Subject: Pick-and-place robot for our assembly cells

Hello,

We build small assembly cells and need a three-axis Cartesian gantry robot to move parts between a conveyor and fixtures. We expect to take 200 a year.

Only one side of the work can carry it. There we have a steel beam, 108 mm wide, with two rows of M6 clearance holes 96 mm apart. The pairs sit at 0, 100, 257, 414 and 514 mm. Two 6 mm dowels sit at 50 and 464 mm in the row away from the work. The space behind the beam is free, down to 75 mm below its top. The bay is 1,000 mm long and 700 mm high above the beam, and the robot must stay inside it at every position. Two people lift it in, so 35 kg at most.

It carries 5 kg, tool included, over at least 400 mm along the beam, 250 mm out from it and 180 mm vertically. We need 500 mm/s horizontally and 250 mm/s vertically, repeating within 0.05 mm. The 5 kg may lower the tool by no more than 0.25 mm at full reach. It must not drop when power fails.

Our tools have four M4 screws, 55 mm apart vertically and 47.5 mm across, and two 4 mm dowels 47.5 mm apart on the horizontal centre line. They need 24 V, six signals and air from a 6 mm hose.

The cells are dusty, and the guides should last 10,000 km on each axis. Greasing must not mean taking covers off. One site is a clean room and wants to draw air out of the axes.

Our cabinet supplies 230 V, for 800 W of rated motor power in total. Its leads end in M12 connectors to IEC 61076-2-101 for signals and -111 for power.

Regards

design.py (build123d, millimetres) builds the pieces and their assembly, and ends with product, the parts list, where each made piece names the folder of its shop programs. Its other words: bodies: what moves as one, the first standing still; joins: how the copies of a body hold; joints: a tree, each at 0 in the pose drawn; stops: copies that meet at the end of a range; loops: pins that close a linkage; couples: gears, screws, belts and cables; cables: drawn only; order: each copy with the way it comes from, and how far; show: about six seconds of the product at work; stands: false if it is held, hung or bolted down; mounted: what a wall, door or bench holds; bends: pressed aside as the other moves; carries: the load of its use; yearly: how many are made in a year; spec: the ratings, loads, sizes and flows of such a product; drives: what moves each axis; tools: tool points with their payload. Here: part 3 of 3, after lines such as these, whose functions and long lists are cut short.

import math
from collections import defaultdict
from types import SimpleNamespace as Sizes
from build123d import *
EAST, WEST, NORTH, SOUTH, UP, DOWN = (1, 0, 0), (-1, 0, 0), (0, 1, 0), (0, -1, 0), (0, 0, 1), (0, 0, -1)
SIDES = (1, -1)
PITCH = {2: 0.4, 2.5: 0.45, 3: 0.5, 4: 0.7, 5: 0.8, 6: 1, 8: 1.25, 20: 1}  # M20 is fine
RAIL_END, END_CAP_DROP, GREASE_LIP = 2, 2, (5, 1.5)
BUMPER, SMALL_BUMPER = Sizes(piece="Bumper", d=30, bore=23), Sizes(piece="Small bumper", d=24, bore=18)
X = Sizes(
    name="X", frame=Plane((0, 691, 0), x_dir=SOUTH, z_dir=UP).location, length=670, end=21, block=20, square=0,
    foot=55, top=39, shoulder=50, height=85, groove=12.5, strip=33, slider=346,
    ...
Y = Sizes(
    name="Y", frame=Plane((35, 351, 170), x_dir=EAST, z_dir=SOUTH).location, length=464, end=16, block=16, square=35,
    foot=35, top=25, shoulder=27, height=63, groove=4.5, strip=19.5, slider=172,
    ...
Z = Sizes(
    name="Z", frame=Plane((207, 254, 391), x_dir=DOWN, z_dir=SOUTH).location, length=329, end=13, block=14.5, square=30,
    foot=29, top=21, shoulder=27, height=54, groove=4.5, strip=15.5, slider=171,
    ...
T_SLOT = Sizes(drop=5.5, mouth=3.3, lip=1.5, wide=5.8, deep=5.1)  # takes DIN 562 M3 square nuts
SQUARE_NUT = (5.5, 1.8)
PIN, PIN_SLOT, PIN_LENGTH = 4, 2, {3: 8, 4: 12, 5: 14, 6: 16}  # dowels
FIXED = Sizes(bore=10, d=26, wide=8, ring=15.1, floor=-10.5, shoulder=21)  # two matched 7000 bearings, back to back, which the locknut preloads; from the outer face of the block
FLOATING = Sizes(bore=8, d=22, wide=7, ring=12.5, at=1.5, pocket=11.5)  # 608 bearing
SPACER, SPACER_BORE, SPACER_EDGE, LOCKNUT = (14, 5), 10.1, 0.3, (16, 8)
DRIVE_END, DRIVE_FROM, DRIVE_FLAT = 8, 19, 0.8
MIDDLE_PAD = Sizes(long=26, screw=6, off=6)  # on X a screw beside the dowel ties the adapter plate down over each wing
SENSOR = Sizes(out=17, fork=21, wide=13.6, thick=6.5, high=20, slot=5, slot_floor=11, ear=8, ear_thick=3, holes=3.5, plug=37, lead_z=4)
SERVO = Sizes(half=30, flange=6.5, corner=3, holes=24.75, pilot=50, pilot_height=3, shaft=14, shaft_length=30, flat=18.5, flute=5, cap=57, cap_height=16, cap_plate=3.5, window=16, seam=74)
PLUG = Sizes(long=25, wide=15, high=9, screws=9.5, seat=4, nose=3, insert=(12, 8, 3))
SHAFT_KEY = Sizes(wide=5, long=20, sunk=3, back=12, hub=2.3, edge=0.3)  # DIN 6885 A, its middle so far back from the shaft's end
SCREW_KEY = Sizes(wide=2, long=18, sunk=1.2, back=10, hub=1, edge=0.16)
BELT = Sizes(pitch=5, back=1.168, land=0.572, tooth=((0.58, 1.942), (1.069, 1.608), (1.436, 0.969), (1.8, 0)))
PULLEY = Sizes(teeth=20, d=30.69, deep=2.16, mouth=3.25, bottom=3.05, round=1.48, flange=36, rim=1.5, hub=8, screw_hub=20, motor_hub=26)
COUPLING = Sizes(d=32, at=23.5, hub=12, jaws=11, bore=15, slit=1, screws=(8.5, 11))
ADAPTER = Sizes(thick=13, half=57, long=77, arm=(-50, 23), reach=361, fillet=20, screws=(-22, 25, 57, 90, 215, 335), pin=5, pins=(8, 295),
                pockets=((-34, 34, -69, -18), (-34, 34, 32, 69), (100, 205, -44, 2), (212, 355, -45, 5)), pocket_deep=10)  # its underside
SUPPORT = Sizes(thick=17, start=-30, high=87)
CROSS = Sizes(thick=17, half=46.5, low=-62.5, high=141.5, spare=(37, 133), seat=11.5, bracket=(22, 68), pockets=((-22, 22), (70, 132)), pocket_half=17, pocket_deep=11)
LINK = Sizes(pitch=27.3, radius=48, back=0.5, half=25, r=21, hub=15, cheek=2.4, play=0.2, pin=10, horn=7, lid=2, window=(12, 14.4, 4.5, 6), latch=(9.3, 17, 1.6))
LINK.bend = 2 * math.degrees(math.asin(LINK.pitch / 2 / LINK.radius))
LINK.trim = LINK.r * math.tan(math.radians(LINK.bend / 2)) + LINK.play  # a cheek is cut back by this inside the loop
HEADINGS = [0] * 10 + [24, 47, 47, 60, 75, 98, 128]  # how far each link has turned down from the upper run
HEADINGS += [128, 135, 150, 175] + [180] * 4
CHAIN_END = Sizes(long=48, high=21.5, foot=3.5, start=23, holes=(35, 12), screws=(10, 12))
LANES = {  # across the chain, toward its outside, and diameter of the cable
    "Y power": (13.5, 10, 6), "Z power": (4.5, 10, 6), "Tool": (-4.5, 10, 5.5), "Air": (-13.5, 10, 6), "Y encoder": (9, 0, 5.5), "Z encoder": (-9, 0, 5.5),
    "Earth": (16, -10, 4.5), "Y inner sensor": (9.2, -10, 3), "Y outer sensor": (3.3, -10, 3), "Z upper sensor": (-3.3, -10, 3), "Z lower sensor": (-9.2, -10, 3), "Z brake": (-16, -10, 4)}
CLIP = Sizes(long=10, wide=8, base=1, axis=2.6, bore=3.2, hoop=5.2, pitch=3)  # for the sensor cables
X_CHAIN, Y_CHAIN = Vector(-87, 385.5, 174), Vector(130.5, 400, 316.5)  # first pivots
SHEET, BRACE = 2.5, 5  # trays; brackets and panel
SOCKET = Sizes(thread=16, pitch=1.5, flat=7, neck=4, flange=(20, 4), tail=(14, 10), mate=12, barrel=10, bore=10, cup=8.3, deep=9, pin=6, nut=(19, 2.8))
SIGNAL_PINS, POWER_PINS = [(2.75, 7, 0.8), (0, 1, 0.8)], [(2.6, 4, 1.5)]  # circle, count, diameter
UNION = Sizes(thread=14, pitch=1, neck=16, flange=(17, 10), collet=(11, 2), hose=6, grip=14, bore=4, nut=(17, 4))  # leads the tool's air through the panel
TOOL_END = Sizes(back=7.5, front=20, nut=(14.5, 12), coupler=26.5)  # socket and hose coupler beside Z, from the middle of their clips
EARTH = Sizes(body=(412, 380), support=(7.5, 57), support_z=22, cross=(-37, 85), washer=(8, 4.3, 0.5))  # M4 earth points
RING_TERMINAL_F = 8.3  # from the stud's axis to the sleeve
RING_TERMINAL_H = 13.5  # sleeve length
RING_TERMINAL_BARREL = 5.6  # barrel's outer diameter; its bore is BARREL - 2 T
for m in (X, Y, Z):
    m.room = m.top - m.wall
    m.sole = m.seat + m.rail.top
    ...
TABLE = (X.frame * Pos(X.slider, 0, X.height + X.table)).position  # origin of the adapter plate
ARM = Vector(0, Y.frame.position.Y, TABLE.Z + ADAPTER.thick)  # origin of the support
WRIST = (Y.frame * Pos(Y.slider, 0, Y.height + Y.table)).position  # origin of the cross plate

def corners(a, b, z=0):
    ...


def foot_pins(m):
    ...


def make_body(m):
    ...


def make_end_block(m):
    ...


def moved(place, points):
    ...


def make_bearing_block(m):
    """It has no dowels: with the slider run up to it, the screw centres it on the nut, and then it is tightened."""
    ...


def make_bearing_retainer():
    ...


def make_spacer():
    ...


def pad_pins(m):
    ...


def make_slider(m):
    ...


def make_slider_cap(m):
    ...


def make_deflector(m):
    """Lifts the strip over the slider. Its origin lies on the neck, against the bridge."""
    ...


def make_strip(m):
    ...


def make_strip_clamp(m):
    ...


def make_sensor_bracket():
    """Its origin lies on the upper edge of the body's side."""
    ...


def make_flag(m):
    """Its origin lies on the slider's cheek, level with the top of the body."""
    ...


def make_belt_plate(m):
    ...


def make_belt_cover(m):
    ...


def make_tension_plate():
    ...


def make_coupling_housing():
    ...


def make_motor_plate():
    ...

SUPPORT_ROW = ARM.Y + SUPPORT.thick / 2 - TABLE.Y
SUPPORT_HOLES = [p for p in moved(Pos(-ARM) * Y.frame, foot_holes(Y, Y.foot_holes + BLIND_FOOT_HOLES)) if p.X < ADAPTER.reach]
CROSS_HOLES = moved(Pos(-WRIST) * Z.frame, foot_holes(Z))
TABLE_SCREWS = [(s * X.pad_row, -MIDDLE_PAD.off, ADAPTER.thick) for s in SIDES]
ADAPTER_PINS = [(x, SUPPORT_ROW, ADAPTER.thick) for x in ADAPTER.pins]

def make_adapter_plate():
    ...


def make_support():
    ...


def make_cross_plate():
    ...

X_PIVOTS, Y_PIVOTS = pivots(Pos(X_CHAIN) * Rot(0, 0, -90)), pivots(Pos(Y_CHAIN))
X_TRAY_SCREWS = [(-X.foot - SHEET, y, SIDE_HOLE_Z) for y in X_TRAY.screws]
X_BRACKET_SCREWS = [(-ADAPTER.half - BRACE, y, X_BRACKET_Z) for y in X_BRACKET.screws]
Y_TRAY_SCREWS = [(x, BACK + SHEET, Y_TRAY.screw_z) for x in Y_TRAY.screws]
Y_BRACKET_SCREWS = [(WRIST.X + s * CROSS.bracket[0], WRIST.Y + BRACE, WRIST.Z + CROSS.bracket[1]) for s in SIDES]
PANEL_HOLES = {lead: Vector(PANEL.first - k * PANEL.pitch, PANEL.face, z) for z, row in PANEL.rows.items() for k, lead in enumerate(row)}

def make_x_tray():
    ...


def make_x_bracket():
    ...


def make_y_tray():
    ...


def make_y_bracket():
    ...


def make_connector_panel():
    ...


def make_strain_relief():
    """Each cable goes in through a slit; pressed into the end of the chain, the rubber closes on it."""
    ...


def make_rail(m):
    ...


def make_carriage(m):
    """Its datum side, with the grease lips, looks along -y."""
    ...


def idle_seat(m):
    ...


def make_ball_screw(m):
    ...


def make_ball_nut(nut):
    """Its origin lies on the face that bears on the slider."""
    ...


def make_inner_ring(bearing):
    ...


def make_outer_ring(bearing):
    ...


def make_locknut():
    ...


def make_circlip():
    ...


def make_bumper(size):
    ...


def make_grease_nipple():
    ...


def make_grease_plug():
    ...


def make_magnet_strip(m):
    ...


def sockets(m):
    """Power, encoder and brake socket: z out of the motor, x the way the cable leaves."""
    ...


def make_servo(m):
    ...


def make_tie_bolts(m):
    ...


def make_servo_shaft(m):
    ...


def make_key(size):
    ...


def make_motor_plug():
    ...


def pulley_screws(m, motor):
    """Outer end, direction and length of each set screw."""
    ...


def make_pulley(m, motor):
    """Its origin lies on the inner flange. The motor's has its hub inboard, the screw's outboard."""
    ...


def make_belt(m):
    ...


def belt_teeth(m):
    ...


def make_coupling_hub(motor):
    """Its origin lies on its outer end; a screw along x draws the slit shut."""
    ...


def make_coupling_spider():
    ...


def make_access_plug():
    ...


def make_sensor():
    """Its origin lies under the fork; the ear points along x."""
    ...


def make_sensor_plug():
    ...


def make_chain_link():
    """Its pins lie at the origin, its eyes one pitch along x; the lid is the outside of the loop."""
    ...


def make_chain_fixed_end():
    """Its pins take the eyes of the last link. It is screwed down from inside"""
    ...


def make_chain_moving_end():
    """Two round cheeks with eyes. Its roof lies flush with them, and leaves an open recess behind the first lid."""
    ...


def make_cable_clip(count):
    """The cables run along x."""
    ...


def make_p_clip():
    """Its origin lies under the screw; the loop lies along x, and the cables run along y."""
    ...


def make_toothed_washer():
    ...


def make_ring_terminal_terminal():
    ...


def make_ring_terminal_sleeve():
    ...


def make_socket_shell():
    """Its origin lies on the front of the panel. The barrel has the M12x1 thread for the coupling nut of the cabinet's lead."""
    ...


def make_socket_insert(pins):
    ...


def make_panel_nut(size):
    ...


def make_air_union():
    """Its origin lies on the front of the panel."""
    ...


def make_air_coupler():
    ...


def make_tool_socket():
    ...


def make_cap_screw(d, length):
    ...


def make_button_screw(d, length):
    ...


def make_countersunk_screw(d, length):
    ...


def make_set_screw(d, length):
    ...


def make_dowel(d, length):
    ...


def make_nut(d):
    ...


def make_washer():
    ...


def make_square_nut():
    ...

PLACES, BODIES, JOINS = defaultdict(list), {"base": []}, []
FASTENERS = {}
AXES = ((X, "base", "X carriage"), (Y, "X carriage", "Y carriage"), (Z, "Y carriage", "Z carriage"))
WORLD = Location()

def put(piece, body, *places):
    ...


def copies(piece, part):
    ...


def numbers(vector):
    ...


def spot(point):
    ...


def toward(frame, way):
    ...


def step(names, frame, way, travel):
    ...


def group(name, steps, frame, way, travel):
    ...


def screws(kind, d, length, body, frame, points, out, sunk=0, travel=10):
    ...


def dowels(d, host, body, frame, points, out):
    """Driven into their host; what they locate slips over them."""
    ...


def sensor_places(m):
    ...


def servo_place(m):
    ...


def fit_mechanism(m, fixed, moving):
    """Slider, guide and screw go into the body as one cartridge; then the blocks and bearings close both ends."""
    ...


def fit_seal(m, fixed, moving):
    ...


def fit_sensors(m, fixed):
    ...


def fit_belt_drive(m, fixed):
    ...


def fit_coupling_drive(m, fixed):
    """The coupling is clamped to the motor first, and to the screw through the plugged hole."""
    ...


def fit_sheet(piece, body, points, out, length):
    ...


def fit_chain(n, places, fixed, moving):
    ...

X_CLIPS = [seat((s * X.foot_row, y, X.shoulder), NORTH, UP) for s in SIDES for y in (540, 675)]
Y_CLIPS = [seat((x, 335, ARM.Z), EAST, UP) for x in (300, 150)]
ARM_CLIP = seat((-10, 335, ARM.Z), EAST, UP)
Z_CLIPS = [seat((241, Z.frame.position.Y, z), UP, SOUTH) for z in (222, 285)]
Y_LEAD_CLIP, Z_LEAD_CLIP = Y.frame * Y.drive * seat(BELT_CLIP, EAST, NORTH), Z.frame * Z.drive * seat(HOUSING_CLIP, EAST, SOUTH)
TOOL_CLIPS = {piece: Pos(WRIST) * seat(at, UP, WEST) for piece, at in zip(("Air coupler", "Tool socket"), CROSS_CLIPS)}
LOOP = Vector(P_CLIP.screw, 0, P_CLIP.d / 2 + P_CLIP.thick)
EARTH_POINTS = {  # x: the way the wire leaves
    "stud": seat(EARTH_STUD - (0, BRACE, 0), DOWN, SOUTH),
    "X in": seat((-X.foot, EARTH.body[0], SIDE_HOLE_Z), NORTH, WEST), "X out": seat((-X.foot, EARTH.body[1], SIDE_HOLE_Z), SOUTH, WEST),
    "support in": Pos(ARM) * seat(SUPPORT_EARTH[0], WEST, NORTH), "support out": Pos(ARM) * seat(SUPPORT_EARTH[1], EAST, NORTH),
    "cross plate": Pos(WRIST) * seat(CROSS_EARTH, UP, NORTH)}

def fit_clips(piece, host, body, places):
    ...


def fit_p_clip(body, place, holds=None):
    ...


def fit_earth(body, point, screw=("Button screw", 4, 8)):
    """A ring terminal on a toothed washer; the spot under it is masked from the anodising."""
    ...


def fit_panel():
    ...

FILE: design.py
def fit_robot():
    table, arm, wrist = Pos(TABLE), Pos(ARM), Pos(WRIST)
    actuators = {m.name: fit_mechanism(m, fixed, moving) + fit_seal(m, fixed, moving) + (fit_belt_drive if m.centres else fit_coupling_drive)(m, fixed) for m, fixed, moving in AXES}
    actuators["X"] += [fit_clips("Twin clip", "X body", "base", X_CLIPS), *fit_sensors(X, "base")]
    actuators["Y"] += [*fit_p_clip("X carriage", Y_LEAD_CLIP), *fit_sensors(Y, "X carriage")]
    actuators["Z"] += fit_p_clip("Y carriage", Z_LEAD_CLIP)
    support = [{"put": put("Y support", "X carriage", arm)},
               dowels(ADAPTER.pin, "Y support", "X carriage", table, ADAPTER_PINS, DOWN),
               step(put("Adapter plate", "X carriage", table), WORLD, DOWN, 20),
               screws("Cap screw", 6, 20, "X carriage", table, [(x, SUPPORT_ROW, 0) for x in ADAPTER.screws], DOWN, ADAPTER.thick / 2),
               fit_clips("Cable clip", "Adapter plate", "X carriage", Y_CLIPS), fit_clips("Twin clip", "Adapter plate", "X carriage", [ARM_CLIP])]
    column = [*actuators["Z"], dowels(PIN, "Z body", "Y carriage", Z.frame, foot_pins(Z), DOWN),
              step(put("Cross plate", "Y carriage", wrist), WORLD, NORTH, 20),
              screws("Cap screw", Z.foot_screw, 20, "Y carriage", wrist, [(p.X, 0, p.Z) for p in CROSS_HOLES], NORTH, Z.foot_screw + 1),
              *fit_earth("Y carriage", "cross plate"), *[a for piece, place in TOOL_CLIPS.items() for a in fit_p_clip("Y carriage", place, piece)]]
    return [{"group": "X actuator", "steps": actuators["X"]}, {"put": ["@X actuator"]},
            dowels(X.pad_pin, "X slider", "X carriage", X.frame * Pos(X.slider, 0, 0), pad_pins(X), UP),
            *group("support", support, WORLD, UP, 30),
            screws("Cap screw", X.pad_screw, 25, "X carriage", table, corners(X.pad_row, X.pad_pitch, ADAPTER.thick), UP),
            screws("Cap screw", MIDDLE_PAD.screw, 20, "X carriage", table, TABLE_SCREWS, UP, ADAPTER.thick / 2),
            *group("Y actuator", [*actuators["Y"], dowels(PIN, "Y body", "X carriage", Y.frame, foot_pins(Y), DOWN)], WORLD, SOUTH, 120),
            screws("Cap screw", Y.foot_screw, 20, "X carriage", arm, [(p.X, SUPPORT.thick, p.Z) for p in SUPPORT_HOLES], NORTH, Y.foot_screw + 1),
            dowels(Y.pad_pin, "Y slider", "Y carriage", Y.frame * Pos(Y.slider, 0, 0), pad_pins(Y), UP),
            *group("Z actuator", column, WORLD, SOUTH, 40),
            screws("Cap screw", Y.pad_screw, 20, "Y carriage", wrist, [(x, -CROSS.seat, z) for x, z, _ in corners(Y.pad_pitch, Y.pad_row)], SOUTH),
            *fit_sensors(Z, "Y carriage"), fit_clips("Cable clip", "Cross plate", "Y carriage", Z_CLIPS),
            *fit_earth("base", "X in"), *fit_earth("base", "X out"), *fit_earth("X carriage", "support in"), *fit_earth("X carriage", "support out"),
            *fit_sheet("X chain tray", "base", X_TRAY_SCREWS, WEST, 10), *fit_sheet("X chain bracket", "X carriage", X_BRACKET_SCREWS, WEST, 12),
            *fit_sheet("Y chain tray", "X carriage", Y_TRAY_SCREWS, NORTH, 10), *fit_sheet("Y chain bracket", "Y carriage", Y_BRACKET_SCREWS, NORTH, 12),
            *fit_panel(), *fit_chain("X", X_PIVOTS, "base", "X carriage"), *fit_chain("Y", Y_PIVOTS, "X carriage", "Y carriage")]


ORDER = fit_robot()


# Cables, each turning on four times its diameter

def laid(body, d, *points):
    points = [Vector(p) for p in points]
    ways = [(b - a).normalized() for a, b in zip(points, points[1:])]
    stations = [(points[0], ways[0])]
    for p, u, v in zip(points[1:], ways, ways[1:]):
        tangent = max(4 * d * math.tan(math.radians(u.get_angle(v)) / 2), 2)
        stations += [(p - u * tangent, u), (p + v * tangent, v)]
    return [[body, spot(p), numbers(way)] for p, way in stations + [(points[-1], ways[-1])]]


def chained(n, places, lane):
    return [[f"{n} link {k + 1}", spot((p * Pos(LINK.pitch / 2, *lane[:2])).position), numbers(toward(p, EAST))] for k, p in enumerate(places[:-1])]


def mouth(place, way, lane):
    return (place * Pos(way * CHAIN_END.long, *lane[:2])).position


def motor_lead(m, kind):
    return (servo_place(m) * sockets(m)[kind] * Pos(PLUG.long / 2 + PLUG.nose, 0, PLUG.high / 2)).position


def sensor_lead(m, k):
    return (sensor_places(m)[k] * Pos(-SENSOR.plug, 0, SENSOR.lead_z)).position


def terminal(lead, off=0):
    """The last two points of a lead, behind the panel."""
    behind = UNION.flange[1] + UNION.collet[1] if lead == "Air" else SOCKET.flange[1] + SOCKET.tail[1]
    end = PANEL_HOLES[lead] + (off, -BRACE - behind, 0)
    return [end - (0, 25, 0), end]


def earth_end(point, straight=16):
    """The first two points of a wire that leaves its ring terminal."""
    x, z = RING_TERMINAL_F + RING_TERMINAL_H, EARTH.washer[2] + RING_TERMINAL_BARREL / 2
    return moved(EARTH_POINTS[point], [(x, 0, z), (x + straight, 0, z)])


def looped(clip, x, z, *along):
    """Points of a cable in a P-clip, x and z from the middle of its loop."""
    return moved(clip, [LOOP + (x, y, z) for y in along])


def clipped(places, off=0):
    """Straight through two clips."""
    first, last = ((p * Pos(0, off, CLIP.axis)).position for p in places)
    way = (last - first).normalized()
    return first - way * 20, last + way * 20


def toward_x_chain(name, y):
    """Behind the support the cables lie side by side, as they do in the chain."""
    across, up, _ = LANES[name]
    return Vector(-8 - across, y, X_CHAIN.Z + up)


def through_x_chain(name, points, rest):
    lane = LANES[name]
    enter, leave, back = mouth(X_PIVOTS[0], -1, lane), mouth(X_PIVOTS[-1], 1, lane), toward_x_chain(name, 473 - lane[0])
    return laid("X carriage", lane[2], *points, back, (enter.X, back.Y, enter.Z), enter) + chained("X", X_PIVOTS, lane) + laid("base", lane[2], leave, leave + (0, 22, 0), *rest)


def through_y_chain(name, points):
    """Its stations, and where it leaves the chain. The strain reliefs of this chain are turned over, so that the cables needn't cross."""
    across, up, d = LANES[name]
    enter, leave = mouth(Y_PIVOTS[0], -1, (-across, -up)), mouth(Y_PIVOTS[-1], 1, (-across, -up))
    turn = enter + (across - 41, 0, 0)
    return laid("Y carriage", d, *points, (turn.X, 345 + min(across, 5), turn.Z), turn, enter) + chained("Y", Y_PIVOTS, (-across, -up)), leave


def through_both_chains(name, points, rest):
    way, leave = through_y_chain(name, points)
    corner = toward_x_chain(name, leave.Y)
    return way + through_x_chain(name, [leave, leave - (50, 0, 0), (80, leave.Y, corner.Z), corner], rest)


def round_panel(d, lead, points):
    turn, end = terminal(lead)
    side = turn.X - 8 * d - 1
    return laid("base", d, *points, (side, 560, turn.Z), (side, turn.Y, turn.Z), turn, end)


def x_sensor_cable(points, s):
    """Along the shoulder, over the bearing block, and back along the other shoulder."""
    x, y, z, top = X.foot_row + s * CLIP.pitch / 2, X.frame.position.Y + X.block / 2 + s * CLIP.pitch / 2, X.shoulder + CLIP.axis, X.height + 4
    turn, end = terminal("X sensors", s * CLIP.pitch / 2)
    return laid("base", 3, *points, (x, 470, z), (x, y, z), (x, y, top), (-x, y, top), (-x, y, z), (-x, turn.Y + s * CLIP.pitch / 2, z), turn + (0, s * CLIP.pitch / 2, 0), end)


def y_sensor_cable(name, points, s):
    """Under the belt case and round the end of the support."""
    at, x = (ARM_CLIP * Pos(0, s * CLIP.pitch / 2, CLIP.axis)).position, SUPPORT.start - 7 + s * CLIP.pitch / 2
    return through_x_chain(name, [*points, at + (35, 0, 0), (x, at.Y, at.Z), (x, 385, at.Z), toward_x_chain(name, 430)], terminal("Y sensors", -s * CLIP.pitch / 2))


def z_motor_cable(kind, out, x, z, drop):
    lead = motor_lead(Z, kind)
    return through_both_chains(f"Z {kind}", [lead, lead + (0, out, 0), (lead.X, lead.Y + out, 500), *looped(Z_LEAD_CLIP, x, z, 20, -drop)], terminal(f"Z {kind}"))

def cables():
    xp, xe, yp, ye = (motor_lead(m, kind) for m in (X, Y) for kind in ("power", "encoder"))
    x0, x1, y0, y1, z0, z1 = (sensor_lead(m, k) for m in (X, Y, Z) for k in (0, 1))
    slot = (X.top - (T_SLOT.lip + T_SLOT.deep) / 2, X.height - T_SLOT.drop)  # the far sensor's cable is laid into the T-slot
    (low, high), (air, tool) = clipped(Z_CLIPS), (looped(clip, 0, 0, TOOL_END.back, TOOL_END.back + 18) for clip in TOOL_CLIPS.values())
    power, encoder = looped(Y_LEAD_CLIP, 0, -3, 15, -42), looped(Y_LEAD_CLIP, 0, 3.1, 25, -30)
    yield 6, round_panel(6, "X power", [xp, xp - (0, 14, 0)])
    yield 5.5, round_panel(5.5, "X encoder", [xe, xe - (0, 0, 27)])
    yield 3, x_sensor_cable([x0, x0 - (0, 8, 0), (70, 490, x0.Z), (70, 470, x0.Z)], 1)
    yield 3, x_sensor_cable([x1, x1 + (0, 12, 0), (43, 150, slot[1]), (slot[0], 175, slot[1]), (slot[0], 410, slot[1]), (43, 435, slot[1])], -1)
    ways = {
        "Y power": through_x_chain("Y power", [yp, yp - (12, 0, 0), *power, toward_x_chain("Y power", 420)], terminal("Y power")),
        "Y encoder": through_x_chain("Y encoder", [ye, ye + (0, 0, 37), *encoder, toward_x_chain("Y encoder", 388)], terminal("Y encoder")),
        "Y inner sensor": y_sensor_cable("Y inner sensor", [y0, y0 - (26, 0, 0)], -1),
        "Y outer sensor": y_sensor_cable("Y outer sensor", [y1, y1 - (30, 0, 0), *clipped(Y_CLIPS)], 1),
        "Z power": z_motor_cable("power", 24, 0, -3, 38), "Z encoder": z_motor_cable("encoder", 28, -1.65, 2.8, 30), "Z brake": z_motor_cable("brake", 29, 3.5, 1.3, 20),
        "Z upper sensor": through_both_chains("Z upper sensor", [z0, (z0.X, z0.Y, 372), (z0.X, 258, 360), (150, 300, 350)], terminal("Z sensors", CLIP.pitch / 2)),
        "Z lower sensor": through_both_chains("Z lower sensor", [z1, z1 + (0, 0, 30), low, (high.X, high.Y, 320), (high.X, 266, 338), (150, 300, 340)], terminal("Z sensors", -CLIP.pitch / 2)),
        "Tool": through_both_chains("Tool", tool, terminal("Tool")),
        "Air": through_both_chains("Air", air, terminal("Air"))}
    for name, way in ways.items():
        yield LANES[name][2], way


def earth_wires():
    d = LANES["Earth"][2]
    way, leave = through_y_chain("Earth", earth_end("cross plate") + [(150, 315, 322)])
    return [laid("base", d, *earth_end("stud"), *earth_end("X in")[::-1]),
            through_x_chain("Earth", [*earth_end("support in", 24), toward_x_chain("Earth", 415)], earth_end("X out")[::-1]),
            way + laid("X carriage", d, leave, leave - (40, 0, 0), (125, 378, 140), *earth_end("support out")[::-1])]


if __name__ == "__main__":
    assembly = Compound(children=[
        *copies("X body", make_body(X)),  # X body
        *copies("X end block", make_end_block(X)),  # X end block
        *copies("X bearing block", make_bearing_block(X)),  # X bearing block
        *copies("X slider", make_slider(X)),  # X slider
        *copies("X slider cap", make_slider_cap(X)),  # X slider cap
        *copies("X deflector", make_deflector(X)),  # X deflector
        *copies("X cover strip", make_strip(X)),  # X cover strip
        *copies("X strip clamp", make_strip_clamp(X)),  # X strip clamp
        *copies("X flag", make_flag(X)),  # X flag
        *copies("X rail", make_rail(X)),  # X rail
        *copies("X carriage", make_carriage(X)),  # X carriage
        *copies("X ball screw", make_ball_screw(X)),  # X ball screw
        *copies("X ball nut", make_ball_nut(X.nut)),  # X ball nut
        *copies("X magnet strip", make_magnet_strip(X)),  # X magnet strip
        *copies("X servo", make_servo(X)),  # X servo
        *copies("X servo shaft", make_servo_shaft(X)),  # X servo shaft
        *copies("X servo bolts", make_tie_bolts(X)),  # X servo bolts
        *copies("X belt plate", make_belt_plate(X)),  # X belt plate
        *copies("X belt cover", make_belt_cover(X)),  # X belt cover
        *copies("X belt", make_belt(X)),  # X belt
        *copies("X motor pulley", make_pulley(X, True)),  # X motor pulley
        *copies("X screw pulley", make_pulley(X, False)),  # X screw pulley
        *copies("Y body", make_body(Y)),  # Y body
        *copies("Y end block", make_end_block(Y)),  # Y end block
        *copies("Y bearing block", make_bearing_block(Y)),  # Y bearing block
        *copies("Y slider", make_slider(Y)),  # Y slider
        *copies("Y slider cap", make_slider_cap(Y)),  # Y slider cap
        *copies("Y deflector", make_deflector(Y)),  # Y deflector
        *copies("Y cover strip", make_strip(Y)),  # Y cover strip
        *copies("Y strip clamp", make_strip_clamp(Y)),  # Y strip clamp
        *copies("Y flag", make_flag(Y)),  # Y flag
        *copies("Y rail", make_rail(Y)),  # Y rail
        *copies("Y carriage", make_carriage(Y)),  # Y carriage
        *copies("Y ball screw", make_ball_screw(Y)),  # Y ball screw
        *copies("Y ball nut", make_ball_nut(Y.nut)),  # Y ball nut
        *copies("Y magnet strip", make_magnet_strip(Y)),  # Y magnet strip
        *copies("Y servo", make_servo(Y)),  # Y servo
        *copies("Y servo shaft", make_servo_shaft(Y)),  # Y servo shaft
        *copies("Y servo bolts", make_tie_bolts(Y)),  # Y servo bolts
        *copies("Y belt plate", make_belt_plate(Y)),  # Y belt plate
        *copies("Y belt cover", make_belt_cover(Y)),  # Y belt cover
        *copies("Y belt", make_belt(Y)),  # Y belt
        *copies("Y motor pulley", make_pulley(Y, True)),  # Y motor pulley
        *copies("Y screw pulley", make_pulley(Y, False)),  # Y screw pulley
        *copies("Z body", make_body(Z)),  # Z body
        *copies("Z end block", make_end_block(Z)),  # Z end block
        *copies("Z bearing block", make_bearing_block(Z)),  # Z bearing block
        *copies("Z slider", make_slider(Z)),  # Z slider
        *copies("Z slider cap", make_slider_cap(Z)),  # Z slider cap
        *copies("Z deflector", make_deflector(Z)),  # Z deflector
        *copies("Z cover strip", make_strip(Z)),  # Z cover strip
        *copies("Z strip clamp", make_strip_clamp(Z)),  # Z strip clamp
        *copies("Z flag", make_flag(Z)),  # Z flag
        *copies("Z rail", make_rail(Z)),  # Z rail
        *copies("Z carriage", make_carriage(Z)),  # Z carriage
        *copies("Z ball screw", make_ball_screw(Z)),  # Z ball screw
        *copies("Z ball nut", make_ball_nut(Z.nut)),  # Z ball nut
        *copies("Z magnet strip", make_magnet_strip(Z)),  # Z magnet strip
        *copies("Z servo", make_servo(Z)),  # Z servo
        *copies("Z servo shaft", make_servo_shaft(Z)),  # Z servo shaft
        *copies("Z servo bolts", make_tie_bolts(Z)),  # Z servo bolts
        *copies("Bearing retainer", make_bearing_retainer()),  # Bearing retainer
        *copies("Spacer", make_spacer()),  # Spacer
        *copies("Tension plate", make_tension_plate()),  # Tension plate
        *copies("Sensor bracket", make_sensor_bracket()),  # Sensor bracket
        *copies("Coupling housing", make_coupling_housing()),  # Coupling housing
        *copies("Motor plate", make_motor_plate()),  # Motor plate
        *copies("Adapter plate", make_adapter_plate()),  # Adapter plate
        *copies("Y support", make_support()),  # Y support
        *copies("Cross plate", make_cross_plate()),  # Cross plate
        *copies("X chain tray", make_x_tray()),  # X chain tray
        *copies("X chain bracket", make_x_bracket()),  # X chain bracket
        *copies("Y chain tray", make_y_tray()),  # Y chain tray
        *copies("Y chain bracket", make_y_bracket()),  # Y chain bracket
        *copies("Connector panel", make_connector_panel()),  # Connector panel
        *copies("Strain relief", make_strain_relief()),  # Strain relief
        *copies("Fixed bearing outer ring", make_outer_ring(FIXED)),  # Fixed bearing outer ring
        *copies("Fixed bearing inner ring", make_inner_ring(FIXED)),  # Fixed bearing inner ring
        *copies("Floating bearing outer ring", make_outer_ring(FLOATING)),  # Floating bearing outer ring
        *copies("Floating bearing inner ring", make_inner_ring(FLOATING)),  # Floating bearing inner ring
        *copies("Locknut", make_locknut()),  # Locknut
        *copies("Circlip", make_circlip()),  # Circlip
        *copies("Bumper", make_bumper(BUMPER)),  # Bumper
        *copies("Small bumper", make_bumper(SMALL_BUMPER)),  # Small bumper
        *copies("Grease nipple", make_grease_nipple()),  # Grease nipple
        *copies("Grease plug", make_grease_plug()),  # Grease plug
        *copies("Square nut", make_square_nut()),  # Square nut
        *copies("Parallel key", make_key(SHAFT_KEY)),  # Parallel key
        *copies("Screw key", make_key(SCREW_KEY)),  # Screw key
        *copies("Screw hub", make_coupling_hub(False)),  # Screw hub
        *copies("Motor hub", make_coupling_hub(True)),  # Motor hub
        *copies("Coupling spider", make_coupling_spider()),  # Coupling spider
        *copies("Access plug", make_access_plug()),  # Access plug
        *copies("Cable clip", make_cable_clip(1)),  # Cable clip
        *copies("Twin clip", make_cable_clip(2)),  # Twin clip
        *copies("P-clip", make_p_clip()),  # P-clip
        *copies("Toothed washer", make_toothed_washer()),  # Toothed washer
        *copies("Earth terminal", make_ring_terminal_terminal()),  # Earth terminal
        *copies("Earth terminal sleeve", make_ring_terminal_sleeve()),  # Earth terminal sleeve
        *copies("Power plug", make_motor_plug()),  # Power plug
        *copies("Encoder plug", make_motor_plug()),  # Encoder plug
        *copies("Brake plug", make_motor_plug()),  # Brake plug
        *copies("Limit sensor", make_sensor()),  # Limit sensor
        *copies("Sensor plug", make_sensor_plug()),  # Sensor plug
        *copies("Chain link", make_chain_link()),  # Chain link
        *copies("Chain moving end", make_chain_moving_end()),  # Chain moving end
        *copies("Chain fixed end", make_chain_fixed_end()),  # Chain fixed end
        *copies("Power socket shell", make_socket_shell()),  # Power socket shell
        *copies("Signal socket shell", make_socket_shell()),  # Signal socket shell
        *copies("Power socket insert", make_socket_insert(POWER_PINS)),  # Power socket insert
        *copies("Signal socket insert", make_socket_insert(SIGNAL_PINS)),  # Signal socket insert
        *copies("Socket nut", make_panel_nut(SOCKET)),  # Socket nut
        *copies("Air union", make_air_union()),  # Air union
        *copies("Union nut", make_panel_nut(UNION)),  # Union nut
        *copies("Air coupler", make_air_coupler()),  # Air coupler
        *copies("Tool socket", make_tool_socket()),  # Tool socket
        *copies("Button screw M2.5x5 with thread lock", make_button_screw(2.5, 5)),  # Button screw M2.5x5 with thread lock
        *copies("Button screw M4x8 with thread lock", make_button_screw(4, 8)),  # Button screw M4x8 with thread lock
        *copies("Button screw M4x10 with thread lock", make_button_screw(4, 10)),  # Button screw M4x10 with thread lock
        *copies("Button screw M4x12 with thread lock", make_button_screw(4, 12)),  # Button screw M4x12 with thread lock
        *copies("Button screw M5x8 with thread lock", make_button_screw(5, 8)),  # Button screw M5x8 with thread lock
        *copies("Button screw M5x12 with thread lock", make_button_screw(5, 12)),  # Button screw M5x12 with thread lock
        *copies("Cap screw M2x8", make_cap_screw(2, 8)),  # Cap screw M2x8
        *copies("Cap screw M3x6 with thread lock", make_cap_screw(3, 6)),  # Cap screw M3x6 with thread lock
        *copies("Cap screw M3x8 with thread lock", make_cap_screw(3, 8)),  # Cap screw M3x8 with thread lock
        *copies("Cap screw M3x10 with thread lock", make_cap_screw(3, 10)),  # Cap screw M3x10 with thread lock
        *copies("Cap screw M3x12 with thread lock", make_cap_screw(3, 12)),  # Cap screw M3x12 with thread lock
        *copies("Cap screw M3x20 with thread lock", make_cap_screw(3, 20)),  # Cap screw M3x20 with thread lock
        *copies("Cap screw M3x30", make_cap_screw(3, 30)),  # Cap screw M3x30
        *copies("Cap screw M4x10 with thread lock", make_cap_screw(4, 10)),  # Cap screw M4x10 with thread lock
        *copies("Cap screw M4x12 with thread lock", make_cap_screw(4, 12)),  # Cap screw M4x12 with thread lock
        *copies("Cap screw M4x16", make_cap_screw(4, 16)),  # Cap screw M4x16
        *copies("Cap screw M4x20", make_cap_screw(4, 20)),  # Cap screw M4x20
        *copies("Cap screw M4x50", make_cap_screw(4, 50)),  # Cap screw M4x50
        *copies("Cap screw M5x16", make_cap_screw(5, 16)),  # Cap screw M5x16
        *copies("Cap screw M5x20", make_cap_screw(5, 20)),  # Cap screw M5x20
        *copies("Cap screw M5x25", make_cap_screw(5, 25)),  # Cap screw M5x25
        *copies("Cap screw M5x30", make_cap_screw(5, 30)),  # Cap screw M5x30
        *copies("Cap screw M6x20", make_cap_screw(6, 20)),  # Cap screw M6x20
        *copies("Cap screw M8x25", make_cap_screw(8, 25)),  # Cap screw M8x25
        *copies("Countersunk screw M3x4 with thread lock", make_countersunk_screw(3, 4)),  # Countersunk screw M3x4 with thread lock
        *copies("Countersunk screw M3x5", make_countersunk_screw(3, 5)),  # Countersunk screw M3x5
        *copies("Countersunk screw M3x8", make_countersunk_screw(3, 8)),  # Countersunk screw M3x8
        *copies("Countersunk screw M4x6", make_countersunk_screw(4, 6)),  # Countersunk screw M4x6
        *copies("Countersunk screw M4x10 with thread lock", make_countersunk_screw(4, 10)),  # Countersunk screw M4x10 with thread lock
        *copies("Dowel 3x8", make_dowel(3, 8)),  # Dowel 3x8
        *copies("Dowel 4x12", make_dowel(4, 12)),  # Dowel 4x12
        *copies("Dowel 5x14", make_dowel(5, 14)),  # Dowel 5x14
        *copies("Dowel 6x16", make_dowel(6, 16)),  # Dowel 6x16
        *copies("Nut M3", make_nut(3)),  # Nut M3
        *copies("Nut M4", make_nut(4)),  # Nut M4
        *copies("Washer M4", make_washer()),  # Washer M4
        *copies("Set screw M3x3 with thread lock", make_set_screw(3, 3)),  # Set screw M3x3 with thread lock
        *copies("Set screw M4x4 with thread lock", make_set_screw(4, 4)),  # Set screw M4x4 with thread lock
        *copies("Set screw M4x6 with thread lock", make_set_screw(4, 6)),  # Set screw M4x6 with thread lock
    ])


# The product

def made(folder, material, finish):
    return {"folder": folder, "material": material, "finish": finish}


def bought(name, material, finish, grams, threads=(), **more):
    return {"bought": name, "material": material, "finish": finish, "grams": round(grams, 2), **({"threads": list(threads)} if threads else {}), **more}


def thread(d, at, way, length, male=False, pitch=None):
    return {"male": male, "d": d, "pitch": pitch or PITCH[d], "from": numbers(Vector(at)), "to": numbers(Vector(at) + Vector(way) * length)}


PLATE, CLEAR_ANODISED, BLACK_ANODISED = "aluminium 6061-T6", "anodised aluminium", "#2c2c2e anodised"
STAINLESS, BLACK = "stainless steel 304", "#2c2c2e plastic"


def actuator_pieces(m):
    n, low, rail, nut = m.name, m.name.lower(), m.rail, m.nut
    long, ball = m.length - 2 * RAIL_END, FIXED.floor - idle_seat(m)
    guide = f"profile rail and carriage {rail.series}, light preload, {long} long, tapped from below, greased from above, {rail.kn} kN"
    screw = f"ball screw and nut {nut.screw} x {m.lead}, thread {ball:g} long, {m.kn} kN, {nut.style}, ends to order"
    servo = (f"AC servo motor {m.watts} W 230 V, {m.torque} N m rated, {3 * m.torque:.2f} N m peak, 3000 rpm, 60 mm flange, with 17-bit absolute encoder"
             + ", 24 V spring brake 1.3 N m" * m.brake)
    pieces = {
        f"{n} body": made(f"{low}_body", "aluminium 6063-T6", CLEAR_ANODISED),
        f"{n} end block": made(f"{low}_end_block", PLATE, BLACK_ANODISED),
        f"{n} bearing block": made(f"{low}_bearing_block", PLATE, CLEAR_ANODISED),
        f"{n} slider": made(f"{low}_slider", PLATE, CLEAR_ANODISED),
        f"{n} slider cap": made(f"{low}_slider_cap", "PA12", BLACK),
        f"{n} deflector": made(f"{low}_deflector", "acetal (POM)", BLACK),
        f"{n} cover strip": {**made(f"{low}_cover_strip", "stainless spring steel 301", "stainless steel"), "flexible": True},
        f"{n} strip clamp": made(f"{low}_strip_clamp", STAINLESS, "stainless steel"),
        f"{n} flag": made(f"{low}_flag", STAINLESS, "stainless steel"),
        f"{n} rail": bought(guide, "bearing steel", "ground steel", rail.per_mm * long, [thread(rail.screw, (x, 0, 0), UP, rail.thread) for x in m.rail_holes]),
        f"{n} carriage": bought(guide, "bearing steel", "ground steel", rail.grams, [thread(rail.bolt, p, DOWN, rail.deep) for p in corners(rail.holes[0] / 2, rail.holes[1] / 2, rail.top)]),
        f"{n} ball screw": bought(screw, "bearing steel", "bright steel", 0.0059 * nut.screw**2 * ball + 30,
                                  [thread(FIXED.bore, (0, 0, DRIVE_FROM), DOWN, 11.5, True, 1)]),
        f"{n} ball nut": bought(screw, "bearing steel", "grey steel", nut.grams, [] if nut.flange else [thread(nut.nose, (0, 0, 0), DOWN, nut.long, True)]),
        f"{n} magnet strip": bought(f"flexible ferrite magnet strip 3 x 1, cut to {m.length}", "bonded ferrite", "black rubber", 0.011 * m.length),
        f"{n} servo": bought(servo, "aluminium", "#38383a paint", m.motor_grams - 62,
                             [thread(2, (place * Pos(s * PLUG.screws, 0, 0)).position, WEST, 5) for place in sockets(m).values() for s in SIDES]),
        f"{n} servo shaft": bought(servo, "steel", "bright steel", 58),
        f"{n} servo bolts": bought(servo, "steel", "zinc steel", 4)}
    if m.centres:
        pieces |= {
            f"{n} belt plate": made(f"{low}_belt_plate", PLATE, CLEAR_ANODISED),
            f"{n} belt cover": made(f"{low}_belt_cover", PLATE, CLEAR_ANODISED),
            f"{n} belt": bought(f"timing belt HTD 5M, {m.belt} wide, endless, {belt_teeth(m) * BELT.pitch} long, {belt_teeth(m)} teeth", "rubber", "black rubber", 0.017 * m.belt * belt_teeth(m), flexible=True)}
        for motor, piece, bore in ((True, "motor", SERVO.shaft), (False, "screw", DRIVE_END)):
            pieces[f"{n} {piece} pulley"] = bought(f"timing pulley HTD 5M, {PULLEY.teeth} teeth, {m.belt} mm belt, bore {bore}, keyway", "aluminium 6061", "aluminium", 17 + 1.4 * m.belt,
                                                  [thread(4, at, -Vector(out), length) for at, out, length in pulley_screws(m, motor)])
    return pieces


def hub_thread(motor):
    return [thread(3, (COUPLING.slit / 2, -COUPLING.screws[motor], COUPLING.hub / 2), EAST, 10)]


CHAIN = f"closed cable chain, snap-open lids, 40 x 35 inside, pitch {LINK.pitch}, bend radius R{LINK.radius}, with end brackets"
JAW_COUPLING = "jaw coupling 32 x 35, clamping hubs, bores 8 and 14, 7.5 N m"
SWITCH = "slotted optical limit sensor 24 V 35 mA, PNP, opens at the limit, with plug"
ANGULAR = "angular contact ball bearing 7000, 10 x 26 x 8, sealed, 5.3 kN, matched for back-to-back mounting, light preload"
RING_TERMINAL = "crimp ring terminal M4, yellow, 4-6 mm2"
SOCKETS = {"Power": "M12x1 panel connector, rear mounting, S-coded, 4 pins, 630 V 12 A, on its cable", "Signal": "M12x1 panel connector, rear mounting, A-coded, 8 pins, 30 V 2 A, on its cable"}
BRASS = "brass, nickel plated"

PIECES = actuator_pieces(X) | actuator_pieces(Y) | actuator_pieces(Z) | {
    "Bearing retainer": made("bearing_retainer", "free-cutting steel 11SMnPb30", "blackened steel"),
    "Spacer": made("spacer", "free-cutting steel 11SMnPb30", "blackened steel"),
    "Tension plate": made("tension_plate", "mild steel S235", "zinc steel"),
    "Sensor bracket": made("sensor_bracket", STAINLESS, "stainless steel"),
    "Coupling housing": made("coupling_housing", PLATE, BLACK_ANODISED),
    "Motor plate": made("motor_plate", PLATE, CLEAR_ANODISED),
    "Adapter plate": made("adapter_plate", PLATE, CLEAR_ANODISED),
    "Y support": made("y_support", PLATE, CLEAR_ANODISED),
    "Cross plate": made("cross_plate", PLATE, CLEAR_ANODISED),
    **{name: made(name.lower().replace(" ", "_"), "aluminium 5052-H32", CLEAR_ANODISED) for name in ("X chain tray", "X chain bracket", "Y chain tray", "Y chain bracket", "Connector panel")},
    "Strain relief": made("strain_relief", "rubber EPDM", "black rubber"),
    "Fixed bearing outer ring": bought(ANGULAR, "bearing steel", "bright steel", 13),
    "Fixed bearing inner ring": bought(ANGULAR, "bearing steel", "bright steel", 6),
    "Floating bearing outer ring": {"bought": "BEARING 608"},
    "Floating bearing inner ring": {"bought": "BEARING 608"},
    "Locknut": bought("bearing locknut M10x1, 16 across flats, locked by a set screw", "steel", "blackened steel", 9,
                      [thread(FIXED.bore, (0, 0, 0), UP, LOCKNUT[1], pitch=1), thread(3, (0, LOCKNUT[0] / 2, LOCKNUT[1] / 2), SOUTH, 3)]),
    "Circlip": bought("shaft circlip DIN 471 8 x 0.8, groove 7.6 x 0.9", "spring steel", "blackened spring steel", 0.235, flexible=True),
    "Bumper": bought("polyurethane rubber buffer ring 30 x 23 x 5, 90 Shore A", "rubber", "black rubber", 1.8),
    "Small bumper": bought("polyurethane rubber buffer ring 24 x 18 x 5, 90 Shore A", "rubber", "black rubber", 1.2),
    "Grease nipple": bought("drive-in grease nipple, flush, funnel type, 4 x 4", "steel", "zinc steel", 0.3),
    "Grease plug": bought("NBR rubber blanking plug with head, for a 6 mm hole", "rubber", "grey rubber", 0.2),
    "Square nut": bought("square nut DIN 562 M3", "steel", "zinc steel", 0.35, [thread(3, (0, 0, 0), DOWN, SQUARE_NUT[1])]),
    "Parallel key": bought("parallel key DIN6885 A 5 x 5 x 20, steel C45", "steel C45", "bright steel", 3.71),
    "Screw key": bought("parallel key DIN6885 A 2 x 2 x 18, steel C45", "steel C45", "bright steel", 0.55),
    "Screw hub": bought(JAW_COUPLING, "aluminium", "aluminium", 26, hub_thread(False)),
    "Motor hub": bought(JAW_COUPLING, "aluminium", "aluminium", 23, hub_thread(True)),
    "Coupling spider": bought(JAW_COUPLING, "TPU", "red plastic", 5),
    "Access plug": bought("rubber blanking plug for a 12 mm hole", "rubber", "grey rubber", 0.5),
    "Cable clip": bought("self-adhesive nylon clip for a 3 mm cable", "pa66", "light grey plastic", 0.15),
    "Twin clip": bought("self-adhesive nylon clip for two 3 mm cables", "pa66", "light grey plastic", 0.2),
    "P-clip": bought("nylon P-clip 12 mm, 10 wide, M4, black", "pa6", "black plastic", 0.95, flexible=True),
    "Washer M4": {"bought": "ISO7089 M4", "finish": "zinc steel"},
    "Toothed washer": bought("serrated lock washer DIN 6798 A 4.3", "spring steel", "zinc steel", 0.12),
    "Earth terminal": bought(RING_TERMINAL, "copper, tinned", "tin", 1.48),
    "Earth terminal sleeve": bought(RING_TERMINAL, "pvc", "yellow plastic", 0.19),
    "Power plug": bought("servo power plug, keyed, 4 pins, 250 V 9 A, on its cable", "PBT", BLACK, 6),
    "Encoder plug": bought("servo encoder plug, keyed, 7 pins, 5 V, on its shielded cable", "PBT", BLACK, 6),
    "Brake plug": bought("servo brake plug, keyed, 2 pins, 24 V 1 A, on its cable", "PBT", BLACK, 5),
    "Limit sensor": bought(SWITCH, "PBT", "black plastic", 3),
    "Sensor plug": bought(SWITCH, "PBT", "black plastic", 2),
    "Chain link": bought(CHAIN, "PA6-GF30", "#38383a plastic", 20),
    "Chain moving end": bought(CHAIN, "PA6-GF30", "light grey plastic", 58),
    "Chain fixed end": bought(CHAIN, "PA6-GF30", "light grey plastic", 29),
    **{f"{kind} socket shell": bought(name, BRASS, "nickel", 20, [thread(SOCKET.thread, (0, 0, SOCKET.neck), DOWN, SOCKET.neck + BRACE, True, SOCKET.pitch)]) for kind, name in SOCKETS.items()},
    **{f"{kind} socket insert": bought(name, "pa66", "black plastic", 3.5) for kind, name in SOCKETS.items()},
    "Socket nut": bought("hex lock nut M16x1.5, 19 across flats, 2.8 high", BRASS, "nickel", 2.8, [thread(SOCKET.thread, (0, 0, 0), UP, SOCKET.nut[1], pitch=SOCKET.pitch)]),
    "Air union": bought("bulkhead push-in union M14x1 for 6 mm hose, 10 bar", BRASS, "nickel", 28, [thread(UNION.thread, (0, 0, UNION.neck), DOWN, UNION.neck + BRACE, True, UNION.pitch)]),
    "Union nut": bought("hex lock nut M14x1, 17 across flats, 4 high", BRASS, "nickel", 3.3, [thread(UNION.thread, (0, 0, 0), UP, UNION.nut[1], pitch=UNION.pitch)]),
    "Air coupler": bought("straight push-in union for 6 mm hose, 10 bar", "PBT", "black plastic", 4),
    "Tool socket": bought("M12 cable connector, A-coded, 8 sleeves, 30 V 2 A, on its cable", "PBT", "black plastic", 10),
} | FASTENERS

CHAINS = ((X, X_PIVOTS, "base", "X carriage"), (Y, Y_PIVOTS, "X carriage", "Y carriage"))
TURNS = [b - a for a, b in zip(HEADINGS, HEADINGS[1:] + [180])]


def joints():
    for m, fixed, moving in AXES:
        along = numbers(toward(m.frame, EAST))
        yield {"name": m.name, "type": "slide", "on": fixed, "moves": moving, "at": spot((m.frame * Pos(m.slider, 0, m.sole)).position), "axis": along, "range": [x - m.slider for x in m.stops]}
        yield {"name": f"{m.name} screw", "type": "hinge", "on": fixed, "moves": f"{m.name} screw", "at": spot((m.frame * m.drive).position), "axis": along}
        if m.centres:
            yield {"name": f"{m.name} rotor", "type": "hinge", "on": fixed, "moves": f"{m.name} rotor", "at": spot(servo_place(m).position), "axis": along}
    for m, places, fixed, _ in CHAINS:
        for k, turn in reversed(list(enumerate(TURNS, 1))):
            yield {"name": f"{m.name} link {k}", "type": "hinge", "on": f"{m.name} link {k + 1}" if k < len(HEADINGS) else fixed, "moves": f"{m.name} link {k}",
                   "at": spot(places[k].position), "axis": numbers(toward(places[k], SOUTH)), "range": [-LINK.back - turn, round(LINK.bend - turn, 2)], "limp": True}


def couples():
    for m, *_ in AXES:
        n = m.name
        yield {"follows": f"{n} screw", "drive": n, "ratio": -360 / m.lead, "between": [f"{n} ball screw-1", f"{n} ball nut-1"], "unit": True}
        if m.centres:
            yield {"follows": f"{n} rotor", "drive": f"{n} screw", "between": [f"{n} motor pulley-1", f"{n} screw pulley-1"], "belt": f"{n} belt-1"}


def rolled(m, links):
    """An axis and its chain when so many links have rolled onto the lower run."""
    headings = HEADINGS + [180]
    now = [headings[min(max(k + links, 0), len(HEADINGS))] for k in range(len(headings))]
    return {m.name: round(2 * links * LINK.pitch, 1), **{f"{m.name} link {k + 1}": now[k + 1] - now[k] - turn for k, turn in enumerate(TURNS) if k not in (4, 16)}}


def travel(*stations):
    return [{"move": rolled(X, x) | rolled(Y, y), "seconds": 0.2, "steady": True} for x, y in stations]


def stroke(z):
    return {"move": {"Z": z}, "seconds": 0.8}


product = {
    "name": "Three-axis Cartesian gantry robot",
    "yearly": 200,
    "pieces": PIECES,
    "bodies": BODIES,
    "joins": JOINS,
    "joints": list(joints()),
    "stops": [{"joint": m.name, "at": x - m.slider, "between": [f"{m.name} {piece}-1", bumper]} for m, *_ in AXES for x, piece, bumper in zip(m.stops, ("ball nut", "slider"), m.bumpers)],
    "loops": [{"between": [f"{m.name} link 1", moving], "at": spot(places[0].position), "axis": numbers(toward(places[0], NORTH))} for m, places, _, moving in CHAINS],
    "couples": list(couples()),
    "bends": [[f"{m.name} cover strip-1", f"{m.name} {piece}"] for m, *_ in AXES for piece in ("slider-1", "slider cap-1", "deflector-1", "deflector-2")],
    "drives": [{"joint": m.name, "by": [f"{m.name} servo-1", f"{m.name} servo shaft-1"], "rated": m.thrust, "peak": 3 * m.thrust, "speed": m.speed, "brake": m.brake} for m, *_ in AXES],
    "tools": [{"on": "Z slider-1", "at": spot((Z.frame * Pos(Z.slider, 0, Z.height + Z.table)).position), "payload_kg": 5}],
    # The cabinet holds breaker, filter, three servo drives, the 24 V supply and the controller; its leads plug into the connector panel.
    # 230 V three-phase with earth from each drive: X 2.7 A (8.1 peak), Y and Z 1.3 A (3.9 peak); 4 x 0.75 mm2, d 6, through 12 A sockets.
    # Each drive trips on overload and on its motor's stall. At the tool face the guides bear the peak thrust of Z; its torque limit is set to what the tool bears, 1200 N at most.
    # Earth: each motor by its own core. The cabinet's earth wire goes to the stud on the panel, and 4 mm2, d 4.5, lead on to the body of X and through
    # the chains to the support and the cross plate. Threads and screw seats are masked from the anodising, so the bolted pieces are bonded to these.
    # 5 V 0.2 A from each drive to its absolute encoder: shielded pairs, d 5.5.
    # 24 V 0.3 A from the Z drive's brake output to the brake: 2 x 0.5 mm2, d 4. The brake holds when it is off.
    # 24 V 0.2 A from the controller to six limit sensors, each back to its drive's limit input: 3 x 0.14 mm2, d 3; two share a socket.
    # For the tool: 24 V 2 A and six signals from the controller, d 5.5, and a 6 mm air hose, through both chains to the side of Z.
    # The two-channel stop button on the cabinet opens the drives' safe-torque-off inputs and drops the brake.
    "cables": [{"d": d, "finish": "black rubber", "through": way} for d, way in cables()] + [{"d": LANES["Earth"][2], "finish": "green plastic", "through": way} for way in earth_wires()],
    "order": ORDER,
    "show": [stroke(-80), *travel((1, 1), (2, 2), (3, 3)), stroke(120), stroke(-80),
             *travel((2, 2), (1, 1), (0, 0), (-1, -1), (-2, -1), (-3, -1), (-4, -1)), stroke(120), stroke(0), *travel((-3, 0), (-2, 0), (-1, 0), (0, 0))],
    "spec": {"grams": 25500, "volts": 230, "watts": 800},
    "carries": [{"on": ["Z slider-1"], "newtons": 50}],
    "stands": False,
    "mounted": ["X body-1"],
}
